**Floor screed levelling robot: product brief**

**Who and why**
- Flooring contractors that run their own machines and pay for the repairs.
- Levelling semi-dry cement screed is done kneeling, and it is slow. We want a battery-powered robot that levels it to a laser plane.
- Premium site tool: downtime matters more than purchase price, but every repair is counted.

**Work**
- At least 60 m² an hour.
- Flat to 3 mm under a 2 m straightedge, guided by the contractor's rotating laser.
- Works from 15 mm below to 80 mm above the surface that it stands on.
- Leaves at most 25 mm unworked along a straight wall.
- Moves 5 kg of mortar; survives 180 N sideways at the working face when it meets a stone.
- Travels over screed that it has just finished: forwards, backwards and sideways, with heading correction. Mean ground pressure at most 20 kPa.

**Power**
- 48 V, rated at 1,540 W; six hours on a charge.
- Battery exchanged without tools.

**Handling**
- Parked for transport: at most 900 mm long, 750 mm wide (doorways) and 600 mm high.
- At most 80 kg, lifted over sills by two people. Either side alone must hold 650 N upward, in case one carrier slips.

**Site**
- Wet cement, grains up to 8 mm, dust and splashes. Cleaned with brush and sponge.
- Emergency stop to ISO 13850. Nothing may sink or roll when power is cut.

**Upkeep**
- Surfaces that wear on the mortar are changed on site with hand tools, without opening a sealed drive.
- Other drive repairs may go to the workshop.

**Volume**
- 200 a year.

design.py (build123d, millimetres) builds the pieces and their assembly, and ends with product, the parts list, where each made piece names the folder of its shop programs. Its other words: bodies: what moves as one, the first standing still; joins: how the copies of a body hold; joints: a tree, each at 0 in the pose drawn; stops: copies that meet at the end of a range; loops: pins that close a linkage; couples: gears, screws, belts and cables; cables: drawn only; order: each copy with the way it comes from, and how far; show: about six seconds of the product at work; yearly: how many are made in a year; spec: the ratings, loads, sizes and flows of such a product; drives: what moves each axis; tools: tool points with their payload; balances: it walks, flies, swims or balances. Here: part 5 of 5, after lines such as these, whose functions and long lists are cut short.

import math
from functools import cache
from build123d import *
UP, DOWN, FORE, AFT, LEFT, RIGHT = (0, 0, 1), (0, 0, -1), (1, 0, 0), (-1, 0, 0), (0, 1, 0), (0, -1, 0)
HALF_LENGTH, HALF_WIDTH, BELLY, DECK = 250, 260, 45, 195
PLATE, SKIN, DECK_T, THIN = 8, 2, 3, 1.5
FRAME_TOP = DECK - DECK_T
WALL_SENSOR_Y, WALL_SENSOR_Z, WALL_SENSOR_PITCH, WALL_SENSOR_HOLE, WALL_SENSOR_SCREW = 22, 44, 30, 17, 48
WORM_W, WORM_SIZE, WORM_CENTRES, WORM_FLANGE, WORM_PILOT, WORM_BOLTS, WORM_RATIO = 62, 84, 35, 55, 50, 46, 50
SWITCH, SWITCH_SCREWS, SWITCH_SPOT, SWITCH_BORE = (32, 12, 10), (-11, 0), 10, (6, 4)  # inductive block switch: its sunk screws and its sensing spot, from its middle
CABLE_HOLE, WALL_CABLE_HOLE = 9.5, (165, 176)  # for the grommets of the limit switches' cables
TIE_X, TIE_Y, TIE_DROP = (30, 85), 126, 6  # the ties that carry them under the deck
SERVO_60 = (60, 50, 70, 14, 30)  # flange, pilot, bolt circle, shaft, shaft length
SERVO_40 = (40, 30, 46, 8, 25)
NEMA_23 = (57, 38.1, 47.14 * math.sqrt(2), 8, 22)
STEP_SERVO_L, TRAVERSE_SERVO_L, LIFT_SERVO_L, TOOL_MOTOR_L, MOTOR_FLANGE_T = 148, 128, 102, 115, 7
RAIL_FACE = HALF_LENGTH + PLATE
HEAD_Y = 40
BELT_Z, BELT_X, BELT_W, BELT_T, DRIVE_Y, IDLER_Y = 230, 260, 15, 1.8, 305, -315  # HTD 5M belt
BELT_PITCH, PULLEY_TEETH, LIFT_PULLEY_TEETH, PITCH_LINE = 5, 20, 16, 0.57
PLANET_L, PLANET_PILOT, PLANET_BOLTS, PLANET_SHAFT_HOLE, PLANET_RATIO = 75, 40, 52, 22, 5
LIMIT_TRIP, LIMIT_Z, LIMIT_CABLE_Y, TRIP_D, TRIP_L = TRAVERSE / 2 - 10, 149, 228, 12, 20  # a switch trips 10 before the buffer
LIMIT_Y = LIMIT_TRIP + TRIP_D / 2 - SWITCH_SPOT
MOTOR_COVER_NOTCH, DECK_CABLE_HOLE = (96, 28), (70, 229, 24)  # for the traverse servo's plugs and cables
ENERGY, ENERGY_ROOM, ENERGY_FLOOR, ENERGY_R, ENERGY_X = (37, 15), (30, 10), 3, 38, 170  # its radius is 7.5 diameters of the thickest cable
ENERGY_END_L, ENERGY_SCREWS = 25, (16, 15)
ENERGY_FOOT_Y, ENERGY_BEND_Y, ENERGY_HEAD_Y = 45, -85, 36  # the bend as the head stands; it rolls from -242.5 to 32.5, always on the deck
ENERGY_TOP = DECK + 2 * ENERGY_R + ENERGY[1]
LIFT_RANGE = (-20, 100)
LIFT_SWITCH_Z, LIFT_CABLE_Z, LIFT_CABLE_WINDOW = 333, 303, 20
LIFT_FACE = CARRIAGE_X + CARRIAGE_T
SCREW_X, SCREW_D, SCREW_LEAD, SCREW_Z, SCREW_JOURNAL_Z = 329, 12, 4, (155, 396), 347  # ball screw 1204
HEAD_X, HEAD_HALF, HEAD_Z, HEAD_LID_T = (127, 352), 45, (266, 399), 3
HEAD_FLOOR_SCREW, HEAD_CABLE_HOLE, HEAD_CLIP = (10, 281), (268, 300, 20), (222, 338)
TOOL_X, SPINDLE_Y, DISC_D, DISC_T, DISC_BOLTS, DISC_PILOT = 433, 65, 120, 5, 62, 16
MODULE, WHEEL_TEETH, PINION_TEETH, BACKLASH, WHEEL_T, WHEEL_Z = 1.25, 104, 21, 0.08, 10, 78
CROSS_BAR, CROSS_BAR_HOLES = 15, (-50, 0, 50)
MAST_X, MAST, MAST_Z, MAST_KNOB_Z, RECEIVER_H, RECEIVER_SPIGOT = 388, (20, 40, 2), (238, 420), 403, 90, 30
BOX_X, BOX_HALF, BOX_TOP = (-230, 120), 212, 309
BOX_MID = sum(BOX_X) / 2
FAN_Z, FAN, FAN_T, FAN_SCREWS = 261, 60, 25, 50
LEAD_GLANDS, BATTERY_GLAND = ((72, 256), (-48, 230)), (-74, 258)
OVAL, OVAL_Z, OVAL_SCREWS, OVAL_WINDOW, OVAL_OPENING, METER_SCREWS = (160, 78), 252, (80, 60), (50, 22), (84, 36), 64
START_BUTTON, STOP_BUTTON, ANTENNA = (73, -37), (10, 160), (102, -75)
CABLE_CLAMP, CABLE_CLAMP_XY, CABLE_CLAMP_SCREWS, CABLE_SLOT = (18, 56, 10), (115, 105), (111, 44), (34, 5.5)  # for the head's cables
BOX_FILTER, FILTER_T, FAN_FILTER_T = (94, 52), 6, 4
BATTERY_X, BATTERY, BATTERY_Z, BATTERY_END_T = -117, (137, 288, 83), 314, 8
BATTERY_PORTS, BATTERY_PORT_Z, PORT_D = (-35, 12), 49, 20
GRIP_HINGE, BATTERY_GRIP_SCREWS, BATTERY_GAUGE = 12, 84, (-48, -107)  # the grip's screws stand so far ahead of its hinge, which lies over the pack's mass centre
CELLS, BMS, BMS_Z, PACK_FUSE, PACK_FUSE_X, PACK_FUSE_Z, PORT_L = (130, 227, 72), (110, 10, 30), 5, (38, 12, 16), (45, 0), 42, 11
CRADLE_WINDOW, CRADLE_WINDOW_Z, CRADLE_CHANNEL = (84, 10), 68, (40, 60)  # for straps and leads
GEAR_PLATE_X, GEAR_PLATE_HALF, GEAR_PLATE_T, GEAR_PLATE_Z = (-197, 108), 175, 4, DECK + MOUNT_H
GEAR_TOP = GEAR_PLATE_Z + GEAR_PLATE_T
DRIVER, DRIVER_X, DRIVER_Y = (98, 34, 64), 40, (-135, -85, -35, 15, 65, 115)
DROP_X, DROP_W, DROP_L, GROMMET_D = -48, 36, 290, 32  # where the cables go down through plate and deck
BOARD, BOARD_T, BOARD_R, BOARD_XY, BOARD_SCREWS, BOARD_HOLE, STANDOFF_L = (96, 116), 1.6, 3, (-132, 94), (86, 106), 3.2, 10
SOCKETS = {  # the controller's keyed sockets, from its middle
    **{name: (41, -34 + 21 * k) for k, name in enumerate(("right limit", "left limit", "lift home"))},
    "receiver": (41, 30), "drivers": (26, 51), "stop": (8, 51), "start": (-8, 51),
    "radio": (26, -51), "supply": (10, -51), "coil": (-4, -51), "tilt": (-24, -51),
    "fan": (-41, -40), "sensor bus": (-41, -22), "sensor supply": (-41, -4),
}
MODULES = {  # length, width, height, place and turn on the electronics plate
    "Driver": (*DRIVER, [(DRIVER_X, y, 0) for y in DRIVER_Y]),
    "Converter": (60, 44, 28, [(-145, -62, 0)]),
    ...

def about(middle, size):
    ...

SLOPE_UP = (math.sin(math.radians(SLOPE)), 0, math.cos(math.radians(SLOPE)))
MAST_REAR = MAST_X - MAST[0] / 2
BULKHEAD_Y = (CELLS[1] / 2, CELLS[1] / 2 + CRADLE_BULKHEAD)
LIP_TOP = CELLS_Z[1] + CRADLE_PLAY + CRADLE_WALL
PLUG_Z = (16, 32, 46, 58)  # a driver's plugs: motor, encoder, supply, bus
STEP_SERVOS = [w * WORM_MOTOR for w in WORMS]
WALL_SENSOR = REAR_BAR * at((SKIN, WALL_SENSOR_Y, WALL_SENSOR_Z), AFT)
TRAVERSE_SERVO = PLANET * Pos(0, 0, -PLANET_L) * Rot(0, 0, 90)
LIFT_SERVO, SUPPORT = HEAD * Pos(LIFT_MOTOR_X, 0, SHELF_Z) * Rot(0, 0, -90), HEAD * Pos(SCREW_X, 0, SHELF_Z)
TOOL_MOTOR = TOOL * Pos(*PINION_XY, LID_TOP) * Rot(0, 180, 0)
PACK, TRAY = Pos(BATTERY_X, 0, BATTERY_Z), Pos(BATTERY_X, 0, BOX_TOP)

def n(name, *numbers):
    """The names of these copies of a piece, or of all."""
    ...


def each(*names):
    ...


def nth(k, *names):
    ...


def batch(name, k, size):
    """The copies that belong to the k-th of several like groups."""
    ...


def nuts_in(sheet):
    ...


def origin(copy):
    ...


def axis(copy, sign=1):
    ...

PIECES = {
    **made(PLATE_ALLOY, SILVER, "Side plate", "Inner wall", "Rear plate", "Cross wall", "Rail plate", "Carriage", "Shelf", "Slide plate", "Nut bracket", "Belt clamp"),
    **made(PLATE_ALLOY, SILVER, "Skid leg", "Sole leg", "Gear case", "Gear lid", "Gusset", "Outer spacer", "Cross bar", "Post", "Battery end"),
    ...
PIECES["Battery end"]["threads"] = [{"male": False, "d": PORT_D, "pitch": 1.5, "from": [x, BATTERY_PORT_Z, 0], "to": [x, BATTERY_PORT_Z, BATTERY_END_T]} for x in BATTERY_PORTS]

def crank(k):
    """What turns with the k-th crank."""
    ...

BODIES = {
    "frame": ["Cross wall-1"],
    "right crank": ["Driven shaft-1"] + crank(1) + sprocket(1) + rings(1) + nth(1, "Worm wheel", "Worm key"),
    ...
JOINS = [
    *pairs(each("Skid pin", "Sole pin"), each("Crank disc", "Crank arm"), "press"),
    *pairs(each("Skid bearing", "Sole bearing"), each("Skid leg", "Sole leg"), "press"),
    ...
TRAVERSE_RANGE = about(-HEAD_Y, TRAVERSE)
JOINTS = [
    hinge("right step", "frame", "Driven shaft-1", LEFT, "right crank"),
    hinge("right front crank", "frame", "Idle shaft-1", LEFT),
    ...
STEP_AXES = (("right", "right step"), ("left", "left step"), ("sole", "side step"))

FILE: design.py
COUPLES = [
    *[{"follows": f"{side} rotor", "drive": joint, "ratio": WORM_RATIO, "between": nth(k, "Worm", "Worm wheel"), "unit": True} for k, (side, joint) in enumerate(STEP_AXES, 1)],
    {"follows": "right front crank", "drive": "right step", "ratio": 1, "between": n("Sprocket", 2, 1), "belt": "Step chain-1"},
    {"follows": "left front crank", "drive": "left step", "ratio": 1, "between": n("Sprocket", 4, 3), "belt": "Step chain-2"},
    {"follows": "sole idle crank", "drive": "side step", "ratio": 1, "between": n("Sprocket", 6, 5), "belt": "Sole chain-1"},
    {"follows": "drive pulley", "drive": "traverse", "ratio": 360 / (PULLEY_TEETH * BELT_PITCH), "between": ["Drive pulley-1", "Belt clamp-1"], "belt": "Traverse belt-1"},
    {"follows": "idler", "drive": "drive pulley", "between": ["Idler-1", "Drive pulley-1"], "belt": "Traverse belt-1"},
    {"follows": "traverse rotor", "drive": "drive pulley", "ratio": PLANET_RATIO, "between": ["Sun shaft-1", "Planet carrier-1"], "unit": True},
    {"follows": "chain bend", "drive": "traverse", "ratio": 0.5, "cable": True},  # the chain rolls
    {"follows": "ball screw", "drive": "lift", "ratio": -360 / SCREW_LEAD, "between": ["Ball screw-1", "Ball nut-1"], "unit": True},
    {"follows": "lift rotor", "drive": "ball screw", "ratio": 1, "between": each("Lift pulley", "Driven lift pulley"), "belt": "Lift belt-1"},
    {"follows": "right disc", "drive": "discs", "ratio": -1, "between": n("Gear wheel", 2, 1)},
    {"follows": "tool rotor", "drive": "discs", "ratio": -WHEEL_TEETH / PINION_TEETH, "between": ["Pinion-1", "Gear wheel-1"]},
]

# Ratings at the joint: motor x ratio x efficiency (worm 0.55, planetary stage and belt 0.9, ball screw and belt 0.85, spur gears 0.95)
DRIVES = [
    *[{"joint": joint, "by": nth(k, "Step servo", "Step servo shaft"), "rated": 35, "peak": 70, "speed": 360, "brake": True} for k, (_, joint) in enumerate(STEP_AXES, 1)],
    {"joint": "traverse", "by": each("Traverse servo", "Traverse servo shaft"), "rated": 180, "peak": 450, "speed": 400, "brake": True},  # in a sweep its driver holds it to 100 N, so that it stalls before the sole slips
    {"joint": "lift", "by": each("Lift servo", "Lift servo shaft"), "rated": 420, "peak": 1000, "speed": 100, "brake": True},
    {"joint": "discs", "by": each("Tool motor", "Tool motor shaft"), "rated": 3.7, "peak": 9, "speed": 3600, "brake": False},
]

# Electrics
# Rails
#   48 V, 32 A rated and 66 A for under a second (both steps, lift, discs and converter together; the traverse stands during a step)
#                battery (13S5P) - pack fuse 50 A - plug 60 A - slow fuse 40 A - main switch 63 A - contactor 100 A - terminal block - six drivers, meter
#                the return passes the protection board (60 A, 100 A for 3 s), which the key enables; a harness brings it all 14 cell taps, and a lead the thermistor
#                its wires are 6 mm2 to the terminal block, 2 x 4 mm2 in silicone (54 A) in the battery lead, 2.5 mm2 to converter and drivers (flat twin)
#   54.6 V, 10 A charging socket - charge fuse 15 A - the cells' plus; the return passes the protection board
#   24 V, 5 A    converter, fed ahead of the contactor - controller board - sensors, fan, contactor coil; through the bus cable, the drivers' logic and five brakes
#   5 V, 1 A and 3.3 V, 0.3 A   regulators on the controller board, for the radio and the chips
# Load                                  driver or input                     cable
#   right step servo 10 A, 20 A peak    driver 1, brake on its 24 V output  motor and brake 6 mm, encoder 4 mm, through deck grommet 1
#   side step servo, the same           driver 2, brake likewise            the same, grommet 2
#   traverse servo 5 A, 13 A peak       driver 3, brake likewise            motor and brake 5 mm, encoder 4 mm, servo grommet and grommet 3
#   left step servo, as the right       driver 4, brake likewise            as the right, grommet 4
#   lift servo 3 A, 8 A peak            driver 5, brake likewise            motor and brake 5 mm, encoder 4 mm, in the energy chain
#   tool motor 7 A, 16 A peak           driver 6                            motor 5 mm, Hall sensors 4 mm, energy chain and lift arch
#   three limit switches                board, three inputs                 3 mm, tied under the deck, grommets 1 and 4; the lift's in the energy chain
#   laser receiver, tilt sensor         board, RS-485 and 24 V              4 mm in energy chain and lift arch; 3 mm
#   wall sensor                         board, RS-485 and 24 V              two pale leads of 5 mm down the rear
#   radio and its antenna               board, serial port and 5 V          3 mm; coaxial 2.5 mm
#   start button                        board, input                        3 mm
#   stop button, two channels           one breaks the contactor's coil, the other the drivers' safe-torque-off line; 4 mm
#   contactor coil 3 W, fan 2 W         board, two switched outputs         3 mm; 2 mm
#   drivers                             board, CAN                          3 mm from driver to driver
# The servos' absolute encoders know where the feet stand, so that no switch lies in the mortar. The six cables to the head are rated for chains.
DARK, RED, GREY, ORANGE = "black rubber", "red plastic", "#c8c8c4 plastic", "#e07818 plastic"


def cable(d, finish, *way):
    """A cable along these corners, each rounded to three diameters or to the radius after it; a body's name says what the next corners are fixed to."""
    body, corners = "frame", []
    for item in way:
        if isinstance(item, str):
            body = item
        else:
            corners.append((body, Vector(item[:3]), item[3] if len(item) > 3 else 3.1 * d))
    runs = [(b[1] - a[1]).normalized() for a, b in zip(corners, corners[1:])]
    points = [(*corners[0][:2], runs[0])]
    for (body, corner, radius), before, after in zip(corners[1:], runs, runs[1:]):
        reach = radius * math.tan(math.radians(before.get_angle(after)) / 2)
        points += [(body, corner - before * reach, before), (body, corner + after * reach, after)]
    points.append((*corners[-1][:2], runs[-1]))
    kept = [b for a, b in zip([None, *points], points) if not a or (b[1] - a[1]).length > 1]
    return {"d": d, "finish": finish, "through": [[body, [round(v, 1) for v in p], [round(v, 3) + 0.0 for v in way]] for body, p, way in kept]}


def plugs(place, frame, length):
    """Where a motor's power cable and its encoder cable leave it."""
    return [tuple((place * Pos(0, frame[0] / 2 + out, back - length)).position) for out, back in ((12, 34), (8, 9))]


def level(point, z):
    return (*point[:2], z)


def to_driver(k, plug, x, aside=0):
    """The last two corners of a cable that enters a plug of the k-th driver from x."""
    y, z = DRIVER_Y[k - 1] + aside, GEAR_TOP + PLUG_Z[plug]
    return [(x, y, z), (DRIVER_X - DRIVER[0] / 2 - 4, y, z)]


def to_board(name, z):
    """The last two corners of a cable that drops from a height into a socket of the controller."""
    x, y = (a + b for a, b in zip(BOARD_XY, SOCKETS[name]))
    return [(x, y, z), (x, y, GEAR_PLATE_Z + STANDOFF_L + BOARD_T)]


def top_of(name, dx=0, dy=0):
    x, y, _ = MODULES[name][3][0]
    return (x + dx, y + dy, GEAR_TOP + MODULES[name][2])


MOTOR_PLUG, ENCODER_PLUG, SUPPLY_PLUG, BUS_PLUG = range(4)
RISERS = ((DROP_X - 1, -3), (DROP_X - 5, 4))  # where a motor's two cables come up: X, and Y from the driver's middle


def up_to_driver(k, plug, z):
    x, aside = RISERS[plug]
    return [(x, DRIVER_Y[k - 1] + aside, z), *to_driver(k, plug, x, aside)]


def step_cables(place, k):
    power, encoder = plugs(place, SERVO_60, STEP_SERVO_L)
    return [
        cable(6, ORANGE, power, level(power, 185.5), *up_to_driver(k, MOTOR_PLUG, 185.5)),
        cable(4, DARK, encoder, level(encoder, 177), *up_to_driver(k, ENCODER_PLUG, 177)),
    ]


def traverse_cable(d, finish, plug, x, z):
    start, y = plugs(TRAVERSE_SERVO, SERVO_60, TRAVERSE_SERVO_L)[plug], DECK_CABLE_HOLE[1]
    return cable(d, finish, start, (x, y, BELT_Z), (x, y, z), (x, DRIVER_Y[2] + RISERS[plug][1], z), *up_to_driver(3, plug, z))


def limit_cable(name, s, riser_y):
    """From a switch through the rail plate and the inner wall, well above the chain, and along its ties to a deck grommet."""
    (wall_x, wall_z), z, y, riser = WALL_CABLE_HOLE, FRAME_TOP - TIE_DROP, s * LIMIT_CABLE_Y, DROP_X + 6
    way = [(RAIL_FACE + 7, s * (LIMIT_Y - SWITCH[0] / 2), LIMIT_Z), (RAIL_FACE + 7, y, LIMIT_Z), (220, y, LIMIT_Z), (wall_x, y, wall_z), (wall_x, s * 170, wall_z), (145, s * TIE_Y, z)]
    if riser_y != s * TIE_Y:
        way.append((15, s * TIE_Y, z))
    return cable(3, DARK, *way, (riser, riser_y, z), (riser, riser_y, 266), *to_board(name, 266))


LANES = [(ENERGY_X + x, CABLE_CLAMP_XY[1] - 14 + 5.5 * k) for k, x in enumerate((-12, -7, -3, 1.5, 6.5, 11.5))]  # each cable's X in the energy chain, and its Y in the cable clamp
DECK_RUN_Z, CHAIN_R_IN = DECK + 3, ENERGY_R - 0.5
CHAIN_RUN_Z = about((DECK + ENERGY_TOP) / 2, 2 * CHAIN_R_IN)
ARCH_X, ARCH_Z, CLIP_X = 315, 385, MAST_REAR - CROSS_BAR - 4


def head_cable(d, finish, lane, start, turn_x, *way):
    """From the control box, under the electronics plate, through cable clamp and energy chain, and forward along the teal box's far side."""
    (x, y), (low, high) = LANES[lane], CHAIN_RUN_Z
    out = HEAD_Y + ENERGY_HEAD_Y + ENERGY_END_L + 41 - 5 * lane
    bend = [(x, ENERGY_BEND_Y - CHAIN_R_IN, z, CHAIN_R_IN) for z in CHAIN_RUN_Z]
    return cable(d, finish, *start[::-1], (-5, start[0][1], DECK_RUN_Z), (70, y, DECK_RUN_Z), (130, y, DECK_RUN_Z), (x, y, low), "chain bend", *bend, "carriage", (x, out, high), (turn_x, out, high), *way)


def arch_cable(d, finish, lane, start, out, *way):
    """Up through the clip on the teal box, over in an arch that follows the lift, and in under the tool cover to the clip on the mast's lower bar."""
    x, clip, outside = HEAD_CLIP[0] + 8.5 + 5 * (lane - 3), HEAD_Y + HEAD_HALF + 4, HEAD_Y + out
    rise = [(x, clip, HEAD_CLIP[1] - 20), (x, clip, HEAD_CLIP[1] + 16), (x, outside, ARCH_Z)]
    return head_cable(d, finish, lane, start, x, *rise, "slide", (ARCH_X, outside, ARCH_Z), (ARCH_X, outside, 298), (CLIP_X, outside, 272), *way)


def tool_cable(d, finish, plug, out):
    x, y, z = plugs(TOOL_MOTOR, NEMA_23, TOOL_MOTOR_L)[plug]
    return arch_cable(d, finish, 3 + plug, up_to_driver(6, plug, DECK_RUN_Z), out, (CLIP_X, HEAD_Y + out, 236), (x, HEAD_Y + out, z), (x, y, z))


def inner_cable(d, finish, lane, start, dx, dz, *way):
    """In through the teal box's grommet, so far from its middle."""
    x, z = HEAD_CABLE_HOLE[0] + dx, HEAD_CABLE_HOLE[1] + dz
    return head_cable(d, finish, lane, start, x, (x, HEAD_Y + HEAD_HALF + 14, z), (x, HEAD_Y + HEAD_HALF - 12, z), (x, HEAD_Y, way[0][2]), *way)


def lift_cable(d, finish, plug, dx, dz):
    return inner_cable(d, finish, plug, up_to_driver(5, plug, DECK_RUN_Z), dx, dz, plugs(LIFT_SERVO, SERVO_40, LIFT_SERVO_L)[plug])


def from_board(name, y, z):
    """The first corners of a cable that leaves the controller for the head, in the reverse order."""
    return [(-61, y, DECK_RUN_Z), (-61, y, z), *to_board(name, z)]


def in_pack(*points):
    return [tuple((PACK * Pos(*p)).position) for p in points]


def from_cells(x, s, z):
    """Out of one end of the cell block, through the cradle's window, and down to a height."""
    return [(x, s * CELL_END, CRADLE_WINDOW_Z), (x, s * WIRE_Y, CRADLE_WINDOW_Z), (x, s * WIRE_Y, z)]


def to_port(x, s, z):
    """The last two corners of a lead that ends on the back of a socket or of the key switch."""
    return [(x, s * WIRE_Y, z), (x, s * PORT_BACK, z)]


def over_cells(x, s, z):
    """Up from a height at one end of the pack, through a notch of each cradle, and down at the other."""
    return [(x, s * WIRE_Y, z), (x, s * WIRE_Y, OVER_CELLS), (x, -s * WIRE_Y, OVER_CELLS), (x, -s * WIRE_Y, BATTERY_PORT_Z + 3)]


REAR_WALL, BMS_TOP, FUSE_TOP, OVER_CELLS = BOX_X[0], BMS_Z + BMS[2], PACK_FUSE_Z + PACK_FUSE[2], LIP_TOP + 1.5
CELL_END, WIRE_Y, PORT_BACK = CELLS[1] / 2, BULKHEAD_Y[1] + 6, BATTERY[1] / 2 - PORT_L
SENSOR_PLUGS = [tuple((WALL_SENSOR * Pos(k * WALL_SENSOR_PITCH, 6.5, 10)).position) for k in (-1, 0)]
PLUG_END = in_pack((BATTERY_PORTS[1], -BATTERY[1] / 2 - 22, BATTERY_PORT_Z))[0]
MAIN_SWITCH_Y, METER_Y = BOX_HALF - 30, 20 - BOX_HALF
FUSE_IN, FUSE_OUT, STUD_IN, STUD_OUT = top_of("Fuse holder", -14), top_of("Fuse holder", 14), top_of("Contactor", 0, 9), top_of("Contactor", 0, -9)
TERMINAL_PLUS, TERMINAL_MINUS, TERMINAL_RETURN = (top_of("Terminal block", -6, y) for y in (-35, 28, 38))
TERMINALS = [top_of("Terminal block", 5, 14 * k - 35) for k in range(6)]

CABLES = [
    # In the battery, sleeved flat straps: plus to the pack fuse and on to the plug, minus to the protection board and on to the plug
    cable(1.5, RED, *in_pack(*from_cells(34, 1, FUSE_TOP))),

    cable(1.5, RED, *in_pack(*over_cells(54, 1, FUSE_TOP), *to_port(BATTERY_PORTS[1] + 4, -1, BATTERY_PORT_Z + 3))),
    cable(1.5, DARK, *in_pack(*from_cells(-22, -1, BMS_TOP))),
    cable(1.5, DARK, *in_pack((BATTERY_PORTS[1] - 4, -WIRE_Y, BMS_TOP), *to_port(BATTERY_PORTS[1] - 4, -1, BATTERY_PORT_Z - 3))),
    # the balance ribbon with all 14 taps, and the thermistor's twin lead
    cable(1, GREY, *in_pack(*from_cells(-8, -1, BMS_TOP))),
    cable(1.5, GREY, *in_pack(*from_cells(0, -1, BMS_TOP))),
    # charging: plus through its fuse, minus from the protection board
    cable(2.5, RED, *in_pack(*from_cells(10, 1, FUSE_TOP))),
    cable(2.5, RED, *in_pack((-PACK_FUSE[0] / 2, WIRE_Y, BATTERY_PORT_Z - 3), *to_port(BATTERY_PORTS[0] + 3, 1, BATTERY_PORT_Z - 3))),
    cable(2.5, DARK, *in_pack(*over_cells(-54, -1, BMS_TOP), *to_port(BATTERY_PORTS[0] - 3, 1, BATTERY_PORT_Z + 3))),
    # twin leads from the protection board to the key and the gauge
    cable(2, DARK, *in_pack((BATTERY_PORTS[0], -WIRE_Y, BMS_TOP), *to_port(BATTERY_PORTS[0], -1, BATTERY_PORT_Z))),
    cable(1.5, DARK, *in_pack((BATTERY_GAUGE[0], -WIRE_Y, BMS_TOP), (BATTERY_GAUGE[0], -WIRE_Y, OVER_CELLS), (*BATTERY_GAUGE, OVER_CELLS), (*BATTERY_GAUGE, BATTERY[2]))),
    # 48 V
    cable(8, DARK, PLUG_END, (-105, -192, 363), (-172, -188, 326), (-250, -176, 320), (-284, -115, 280), (-284, *BATTERY_GLAND), (REAR_WALL + 8, *BATTERY_GLAND)),
    cable(4, RED, (REAR_WALL + 8, -76, 258), (-200, -76, 258), level(FUSE_IN, 258), FUSE_IN),
    cable(4, DARK, (REAR_WALL + 8, -72, 260), level(TERMINAL_MINUS, 261), TERMINAL_MINUS),
    cable(4, RED, FUSE_OUT, level(FUSE_OUT, 297), (-75, 162, 297), (-75, 162, OVAL_Z), (-75, MAIN_SWITCH_Y, OVAL_Z)),
    cable(4, RED, (-60, MAIN_SWITCH_Y, OVAL_Z), (-60, 162, OVAL_Z), (-60, 162, 297), (-122, -104, 297), level(STUD_IN, 297), STUD_IN),
    cable(4, RED, STUD_OUT, level(STUD_OUT, 280), level(TERMINAL_PLUS, 280), TERMINAL_PLUS),
    *[cable(4, DARK, start, level(start, 261), *to_driver(k, SUPPLY_PLUG, -30)) for k, start in enumerate(TERMINALS, 1)],
    cable(3, RED, (-144, -133, 263), (-154, -133, 263), (-154, -80, 253), top_of("Converter", -9, -18)),
    cable(3, DARK, TERMINAL_RETURN, level(TERMINAL_RETURN, 258), (-124, -62, 254), top_of("Converter", 21)),
    cable(3, DARK, (-85, -142, 236), (-85, -160, 236), (BOX_MID, -174, OVAL_Z), (BOX_MID, METER_Y, OVAL_Z)),
    # 24 V and signals in the control box
    cable(3, RED, top_of("Converter", 23, 16), (-122, -46, 254), *to_board("supply", 254)),
    cable(3, DARK, (-160, -142, 230), (-182, -142, 230), (-182, -142, 270), *to_board("coil", 270)),
    cable(3, DARK, top_of("Radio receiver", 0, 10), (-105, 12, 244), *to_board("radio", 244)),
    cable(3, DARK, top_of("Tilt sensor"), (-166, 2, 246), *to_board("tilt", 246)),
    cable(2, DARK, (REAR_WALL + SKIN + FAN_FILTER_T + FAN_T, 27, 240), (-188, 27, 240), *to_board("fan", 240)),
    cable(2.5, DARK, (*ANTENNA, BOX_TOP - 10), (*ANTENNA, 283), (-105, -8, 283), top_of("Radio receiver", 0, -10)),
    cable(3, DARK, (START_BUTTON[0] - 15, START_BUTTON[1], 290), (30, START_BUTTON[1], 290), *to_board("start", 290)),
    cable(4, DARK, (STOP_BUTTON[0] - 15, 150, 280), *to_board("stop", 280)),
    cable(3, GREY, *to_board("drivers", 272)[::-1], *to_driver(6, BUS_PLUG, -30, 5)),
    *[cable(3, GREY, *to_driver(k, BUS_PLUG, -24, 5)[::-1], *to_driver(k + 1, BUS_PLUG, -24, -5)) for k in range(1, 6)],
    # The wall sensor's two leads, out through their glands and down the rear, with slack for the sole's whole circle
    cable(5, GREY, *to_board("sensor bus", LEAD_GLANDS[0][1])[::-1], (-272, *LEAD_GLANDS[0]), (-300, -2, 182), "sole", level(SENSOR_PLUGS[0], 100), SENSOR_PLUGS[0]),
    cable(
        5, GREY, *to_board("sensor supply", 268)[::-1], (-192, 30, 268), (-194, *LEAD_GLANDS[1]), (-272, *LEAD_GLANDS[1]), (-294, -94, 190),
        "sole", (-294, -12, 120), level(SENSOR_PLUGS[1], 80), SENSOR_PLUGS[1],
    ),
    # In the chassis
    *step_cables(STEP_SERVOS[0], 1), *step_cables(STEP_SERVOS[2], 2), *step_cables(STEP_SERVOS[1], 4),
    traverse_cable(5, ORANGE, MOTOR_PLUG, DECK_CABLE_HOLE[0] + 4, 162), traverse_cable(4, DARK, ENCODER_PLUG, DECK_CABLE_HOLE[0] - 4, 162),
    limit_cable("right limit", -1, -TIE_Y), limit_cable("left limit", 1, DRIVER_Y[3] + 9),
    # To the head
    lift_cable(5, DARK, MOTOR_PLUG, -1, 3.5), lift_cable(4, DARK, ENCODER_PLUG, -3, -4),
    inner_cable(3, DARK, 2, from_board("lift home", 130, 254), 5, -1, (LIFT_FACE + 5, HEAD_Y, LIFT_CABLE_Z), (LIFT_FACE + 5, HEAD_Y, LIFT_SWITCH_Z - SWITCH[0] / 2)),
    tool_cable(5, DARK, MOTOR_PLUG, 63), tool_cable(4, DARK, ENCODER_PLUG, 57),
    arch_cable(4, DARK, 5, from_board("receiver", 125, 246), 69, (CLIP_X, HEAD_Y + 69, 225), (MAST_X, HEAD_Y + 69, 225), (MAST_X, HEAD_Y + 10, 225), (MAST_X, HEAD_Y + 10, MAST_Z[1] - RECEIVER_SPIGOT)),
]


def put(names, way=None, travel=40):
    return {"put": list(names), **({"from": list(way), "travel": travel} if way else {})}


def fit(names, travel=30, sign=1):
    """Puts each copy in along its own axis; those that come the same way go in one step."""
    ways = {}
    for copy in names:
        ways.setdefault(tuple(axis(copy, sign)), []).append(copy)
    return [put(group, way, travel) for way, group in ways.items()]


def laid(names):
    """Chains and belts are laid round their wheels."""
    return {"put": list(names), "in_place": "threaded"}


def unit(name, steps, way, travel):
    """A group that is built on the bench, and the move that puts it in."""
    return [{"group": name, "steps": steps}, put([f"@{name}"], way, travel)]


def with_screws(name, k, screw, count, way=None, travel=40):
    return [put([f"{name}-{k}"], way or axis(f"{name}-{k}"), travel), *fit(batch(screw, k, count))]


def flange_bearing(k):
    return [put(nth(k, "Flange bearing", "Flange bearing ring"), axis(f"Flange bearing-{k}")), *fit(batch("Flange screw", k, 2))]


def gear_motor(k, way):
    steps = [put(nth(k, "Worm reducer", "Worm wheel", "Worm")), put(nth(k, "Step servo", "Step servo shaft"), axis(f"Step servo-{k}", -1)), *fit(batch("Servo screw", k, 4))]
    return unit(f"gear motor {k}", steps, way, 30)


def keyed_shaft(shaft, k, worm, way, travel):
    steps = [put([shaft]), *fit([f"Sprocket key-{k}"]), *fit([f"Sprocket-{k}"], 130), *fit([f"Sprocket set screw-{k}"]), *fit(n("Worm key", worm) if worm else [])]
    return unit(f"shaft {k}", steps, way, travel)


def fit_crank(k):
    body, pin = crank(k)[:2]
    way = axis(pin)
    return [*fit([f"End key-{k}"], 8), *unit(f"crank {k}", [put([body]), put([pin], way)], way, 20), put([f"End washer-{k}"], way, 20), put([f"End screw-{k}"], way, 20)]


def leg_bearing(name, k):
    return put(nth(k, name, f"{name} ring"), axis(f"{name}-{k}"), 20)


def switch(k):
    return with_screws("Limit switch", k, "Switch screw", 2)


def inner_wall(k, way):
    inward = [-v for v in way]
    steps = [put([f"Inner wall-{k}"]), *gear_motor(k, inward), *fit(batch("Reducer screw", k, 4)), *flange_bearing(4 + k), *fit([f"Switch grommet-{2 + k}"], 15)]
    return [*unit(f"inner wall {k}", steps, way, 80), *fit(batch("Wall screw", k, 2))]


def step_drive(k, way):
    plate = [put([f"Side plate-{k}"]), *flange_bearing(2 * k - 1), *flange_bearing(2 * k), put(batch("Shaft seal", k, 2), way)]
    return [
        *keyed_shaft(f"Driven shaft-{k}", 2 * k - 1, k, way, 90), *keyed_shaft(f"Idle shaft-{k}", 2 * k, 0, way, 50), *fit(n("Ring set screw", 4 + k), 10),
        put([f"Chain slipper-{k}"], way), laid([f"Step chain-{k}"]), *unit(f"side plate {k}", plate, way, 60), *fit(batch("Ring set screw", k, 2), 10),
    ]


def skid(k, name, way):
    steps = [put([name]), put(batch("Skid leg", k, 2), UP), *fit(batch("Skid screw", k, 6)), leg_bearing("Skid bearing", 2 * k - 1), leg_bearing("Skid bearing", 2 * k)]
    return [*unit(f"skid {k}", steps, way, 70), *fit(batch("Hub screw", k, 2))]


def spindle_unit(k, paddle):
    bearing = lambda j: put(nth(j, "Spindle bearing", "Spindle bearing ring"), UP, 60)
    housing = [put([f"Spindle housing-{k}"]), put([f"Spindle seal-{k}"], DOWN), bearing(2 * k - 1), put([f"Outer spacer-{k}"], UP, 50), put([f"Inner spacer-{k}"], UP, 50), bearing(2 * k)]
    rotor = [put([f"Spindle-{k}"]), put([paddle], DOWN, 60), put([f"Disc-{k}"], DOWN), *fit(batch("Disc screw", k, 2))]
    return [
        *unit(f"housing {k}", housing, DOWN, 40), *fit(batch("Housing screw", k, 4)), *unit(f"rotor {k}", rotor, DOWN, 90), put([f"Wheel collar-{k}"], UP), *fit([f"Spindle key-{k}"], 8),
        put([f"Gear wheel-{k}"], UP), put([f"End washer-{8 + k}"], UP), put([f"End screw-{8 + k}"], UP),
    ]


GEAR_LID = [
    put(["Gear lid-1"]), put(n("Cross bar", 1, 2), UP), *fit(batch("Lid screw", 1, 4)),
    *unit("tool motor", [put(each("Tool motor", "Tool motor shaft")), put(["Pinion-1"], DOWN), *fit(n("Pinion set screw"))], UP, 40), *fit(n("Tool motor screw")),
]
TOOL_UNIT = [
    put(["Gear case-1"]), *spindle_unit(1, "Left paddle-1"), *spindle_unit(2, "Right paddle-1"), put(n("Case dowel"), UP), *unit("gear lid", GEAR_LID, UP, 40), *fit(n("Case screw")),
    put(["Tool shroud-1"], DOWN, 100), *fit(n("Shroud screw")),
]
HEAD_FLOOR = [put(["Head floor-1"]), *fit(nuts_in("Head floor-1")), put(["Energy chain end-2"], DOWN), *fit(batch("Energy chain screw", 2, 2))]
HEAD_SHELL = [put(["Left head shell-1"]), *fit(nuts_in("Left head shell-1")), put(["Head grommet-1"], LEFT, 10), *with_screws("Cable clip", 2, "Clip screw", 1)]
LIFT_DRIVE = [
    put(["Shelf-1"]), put(each("Support unit", "Support ring"), DOWN), *fit(n("Support screw")), put(each("Lift servo", "Lift servo shaft"), DOWN), *fit(n("Lift servo screw")),
    *fit(n("Lift servo nut")),
]
ELECTRONICS = [
    put(["Electronics plate-1"]), put(n("Board standoff"), DOWN), put(each(*MODULES), UP, 80), *fit(n("Module screw")), put(["Controller board-1"], UP), *fit(n("Board screw")),
]
BOX_WALL = [
    put(["Box wall-1"]), *fit(nuts_in("Box wall-1")), put(["Fan filter-1"], FORE), put(["Fan-1"], FORE), *fit(n("Fan screw")), *fit(each("Lead gland", "Battery gland")),
    *fit(n("Small lock nut", 1, 2) + n("Large lock nut")), *fit(n("Box filter")),
]
BOX_LID = [
    put(["Box lid-1"]), *fit(nuts_in("Box lid-1")), *fit(each("Start button", "Stop button", "Antenna")), put(each("Start contact block", "Stop contact block") + ["Small lock nut-3"], DOWN),
    *unit("tray", [put(["Battery tray-1"]), put(n("Key pin"), DOWN)], UP, 40), *fit(n("Tray screw")), put(["Lid gasket-1"], DOWN, 130),
]
BATTERY_PACK = [
    put(["Battery hood-1"]), put(["Battery floor-1"], DOWN), *fit(nuts_in("Battery hood-1")), *fit(each("Battery grip", "Battery gauge")), *fit(n("Grip screw")),
    *unit("cells", [put(["Cell block-1"]), put(["Cell cradle-1"], RIGHT), put(["Protection board-1"], RIGHT)], RIGHT, 270),
    *unit("fuses", [put(["Cell cradle-2"]), put(each("Pack fuse", "Charge fuse"), LEFT)], LEFT, 70),
    *unit("plug end", [put(["Battery end-1"]), *fit(each("Key switch", "Battery plug"))], RIGHT, 30),
    *unit("charging end", [put(["Battery end-2"]), *fit(each("Charging socket", "Battery vent"))], LEFT, 30),
    *fit(n("Battery screw")), put(n("Battery foot"), DOWN),
]

ORDER = [
    # The frame grows round the three step drives
    put(["Cross wall-1"]), *flange_bearing(9), put(["Shaft seal-7"], FORE),
    *gear_motor(3, AFT), *fit(batch("Flush reducer screw", 1, 4)),
    *keyed_shaft("Long shaft-1", 5, 3, AFT, 100), *keyed_shaft("Long shaft-2", 6, 0, AFT, 60), *fit(["Ring set screw-9"], 10), laid(["Sole chain-1"]), put(["Chain slipper-3"], AFT),
    *inner_wall(1, RIGHT), *inner_wall(2, LEFT), *step_drive(1, RIGHT), *step_drive(2, LEFT),
    *unit("rear plate", [put(["Rear plate-1"]), *flange_bearing(7), *flange_bearing(8), put(n("Shaft seal", 5, 6), AFT)], AFT, 70),
    *fit(each("Rear screw", "Side screw")), *fit(n("Ring set screw", 7, 8), 10),
    *fit_crank(5), *fit_crank(7),
    *unit("front leg 1", [put(["Sole leg-1"]), leg_bearing("Sole bearing", 1)], FORE, 30), *unit("front leg 2", [put(["Sole leg-3"]), leg_bearing("Sole bearing", 3)], FORE, 30), *fit(n("Hub screw", 5, 7)),
    put(["Rail plate-1"], FORE), *fit(n("Front screw")), *fit(n("Switch grommet", 1, 2), 15), put(["Side panel-1"], RIGHT), put(["Side panel-2"], LEFT),
    *unit("rear panel", [put(["Rear panel-1"]), *fit(n("Chassis filter"))], AFT, 40), *fit(n("Skin screw")),
    put(["Belly pan-1"], DOWN), *fit(n("Pan screw")),
    # Cranks and feet
    *[step for k in (1, 2, 3, 4, 6, 8) for step in fit_crank(k)],
    *skid(1, "Right skid-1", RIGHT), *skid(2, "Left skid-1", LEFT),
    *unit("rear bar", [
        put(["Rear bar-1"]), *fit(nuts_in("Rear bar-1")), put(n("Sole leg", 2, 4), AFT), *fit(n("Rear bar screw")), leg_bearing("Sole bearing", 2), leg_bearing("Sole bearing", 4),
        put(["Wall sensor-1"], FORE), *fit(n("Wall sensor screw")),
    ], AFT, 40),
    *fit(n("Hub screw", 6, 8)), *unit("sole", [put(["Sole-1"]), put(n("Sole rib"), UP)], DOWN, 40), *fit(n("Sole screw")),
    # Deck and control box
    *unit("deck", [
        put(["Deck-1"]), *fit(nuts_in("Deck-1") + n("Tie mount")), put(n("Post"), UP), *fit(n("Post bolt")), *fit(n("Rubber mount")), put(each("Deck grommet", "Servo grommet"), UP, 10),
    ], UP, 40),
    *fit(n("Deck screw")[:-2]), *fit(n("Slipper screw"), 50), *with_screws("Cable clamp", 1, "Cable clamp screw", 2),
    *unit("box wall", BOX_WALL, UP, 130),
    *[step for k, way in ((1, RIGHT), (2, LEFT)) for step in unit(f"handle {k}", [put([f"Handle-{k}"]), *fit(n("Handle plug", k, k + 2), 20, -1)], way, 30)], *fit(n("Handle bolt"), 50),
    *[step for k, name in ((1, "Charge meter-1"), (2, "Main switch-1")) for step in unit(f"oval {k}", [put([f"Oval panel-{k}"]), *fit([name], 30, -1), *fit(batch("Panel screw", k, 2))], axis(name), 40)],
    *fit(n("Oval screw")), *unit("electronics", ELECTRONICS, UP, 120), *fit(n("Mount screw")),
    *unit("box lid", BOX_LID, UP, 130), *fit(n("Box lid screw")),
    # Traverse
    put(n("Guide rail"), FORE), *fit(n("Guide screw")), *fit(n("Rail cap")), put(n("Guide block", 2, 4), RIGHT, 410), put(n("Guide block", 1, 3), RIGHT, 360),
    *[step for k in (1, 2, 3, 4) for step in with_screws("Buffer", k, "Buffer screw", 2)],
    *switch(1), *switch(2), put(nth(1, "Energy chain end", "Energy chain bend"), UP), *fit(batch("Energy chain screw", 1, 2)),
    put(["Motor cover-1"], UP, 80), *fit(n("Deck screw")[-2:]),
    *unit("traverse drive", [put(each("Planetary reducer", "Planet carrier", "Sun shaft")), put(each("Traverse servo", "Traverse servo shaft"), AFT), *fit(batch("Servo screw", 4, 4))], AFT, 250),
    *fit(batch("Flush reducer screw", 2, 4)), put(["Drive pulley-1"], FORE), *fit(["Pulley set screw-1"], 15), put(each("Idler", "Idler core"), FORE),
    laid(["Traverse belt-1"]), *fit(n("Idler screw")),
    put(["Belt clamp-1"], FORE, 30), put(each("Right cover strip", "Left cover strip"), UP, 60), *fit(n("Strip screw")),
    # Head
    *unit("carriage", [
        put(["Carriage-1"]), *fit(n("Trip screw")), *fit(n("Trip nut")), put(n("Gusset"), AFT), *fit(n("Gusset screw")),
        *unit("head floor", HEAD_FLOOR, AFT, 40), *fit(n("Head floor screw")),
    ], FORE, 170),
    *fit(n("Carriage screw")), {"put": n("Clamp screw"), "path": [[-45, 0, 0], [0, -450, 0]]},
    put(n("Lift rail"), FORE), *fit(n("Lift rail screw")), put(n("Lift block", 3, 4), DOWN, 150), put(n("Lift block", 1, 2), DOWN, 80),
    *[step for k in (5, 6, 7, 8) for step in with_screws("Buffer", k, "Buffer screw", 2)], *switch(3),
    *unit("slide", [put(["Slide plate-1"]), put(["Nut bracket-1"], FORE), *fit(n("Bracket screw"))], FORE, 40), *fit(n("Slide screw")),
    put(each("Ball screw", "Ball nut"), UP, 70), *fit(n("Ball nut screw")),
    *unit("lift drive", LIFT_DRIVE, UP, 60), *fit(n("Shelf screw")), *fit(n("Support nut")), put(each("Lift pulley", "Driven lift pulley"), UP), *fit(n("Pulley set screw", 2, 3), 15), laid(["Lift belt-1"]), *fit(n("Head post")),
    put(["Right head shell-1"], UP, 150), *unit("left head shell", HEAD_SHELL, LEFT, 100), *fit(n("Head shell screw")),
    put(["Head lid-1"], UP), *fit(n("Head lid screw")),
    *unit("tool", TOOL_UNIT, FORE, 80), *fit(batch("Lid screw", 2, 4)),
    put(n("Cheek"), UP, 320), *fit(n("Cheek screw", 1, 2, 3, 4, 15, 16, 17, 18)),
    *unit("mast", [put(["Mast-1"]), put(n("Cross bar", 3, 4), AFT), *fit(n("Mast screw")), *with_screws("Cable clip", 1, "Clip screw", 1)], UP, 200),
    put(n("Cross bar", 5, 6, 7), SLOPE_UP, 40), *fit(n("Cheek screw", *range(5, 15))),
    put(["Tool cover-1"], UP, 330), *fit(n("Tool cover screw")), put(["Laser receiver-1"], UP), *fit(["Thumb screw-1"], 12),
    *unit("battery", BATTERY_PACK, UP, 40), *fit(n("Thumb screw", 2, 3)),
]

SWEEP = about(-HEAD_Y, 2 * (LIMIT_TRIP - 5))

product = {
    "name": "Floor screed levelling robot",
    "yearly": 200,
    "pieces": PIECES,
    "bodies": BODIES,
    "joins": JOINS,
    "joints": JOINTS,
    "stops": [
        {"joint": "traverse", "at": TRAVERSE_RANGE[0], "between": ["Guide block-1", "Buffer-1"]},
        {"joint": "traverse", "at": TRAVERSE_RANGE[1], "between": ["Guide block-2", "Buffer-3"]},
        {"joint": "lift", "at": LIFT_RANGE[0], "between": ["Lift block-2", "Buffer-5"]},
        {"joint": "lift", "at": LIFT_RANGE[1], "between": ["Lift block-4", "Buffer-7"]},
    ],
    "loops": [
        {"between": ["right skid", "right front crank"], "at": origin("Skid bearing-2"), "axis": LEFT},
        {"between": ["left skid", "left front crank"], "at": origin("Skid bearing-4"), "axis": LEFT},
        {"between": ["sole", "sole idle crank"], "at": origin("Sole bearing-3"), "axis": FORE},
    ],
    "couples": COUPLES,
    "drives": DRIVES,
    "tools": [{"on": "Gear case-1", "at": [TOOL_X, HEAD_Y, 0], "payload_kg": 5}],  # the mortar that the head moves
    "balances": True,  # it walks: skids and sole lift off and carry the body in turn; it is statically stable, with no balance control
    "cables": CABLES,
    "order": ORDER,
    "show": [
        {"move": {"lift": 45}, "seconds": 0.5},
        {"move": {"traverse": SWEEP[0], "discs": -360}, "seconds": 0.9},
        {"move": {"lift": 0, "discs": -720}, "seconds": 0.5},
        {"move": {"traverse": SWEEP[1], "discs": -2160}, "seconds": 1.6, "steady": True},
        {"move": {"right step": 360, "left step": 360, "lift": 30, "discs": -2880}, "seconds": 1.2},
        {"move": {"traverse": 0, "lift": 0, "discs": -3600}, "seconds": 0.8},
        {"move": {"right step": 450, "left step": 450, "lift": 70}, "seconds": 0.4},
        {"move": {"side step": 360}, "seconds": 1.1},
    ],
    "spec": {
        "grams": 65000,
        "size": [790, 672, 510],
        "volts": 48,
        "watts": 1540,  # 32 A, during a step; over a shift it takes 150 W, or 900 of its 1,170 Wh
        "run_hours": 6,
        "loads": [
            {"on": "Handle-1", "newtons": 650, "way": UP},  # the whole robot by one handle
            {"on": "Disc-1", "newtons": 180, "way": LEFT},  # the traverse's rated force, against a stone
        ],
    },
}
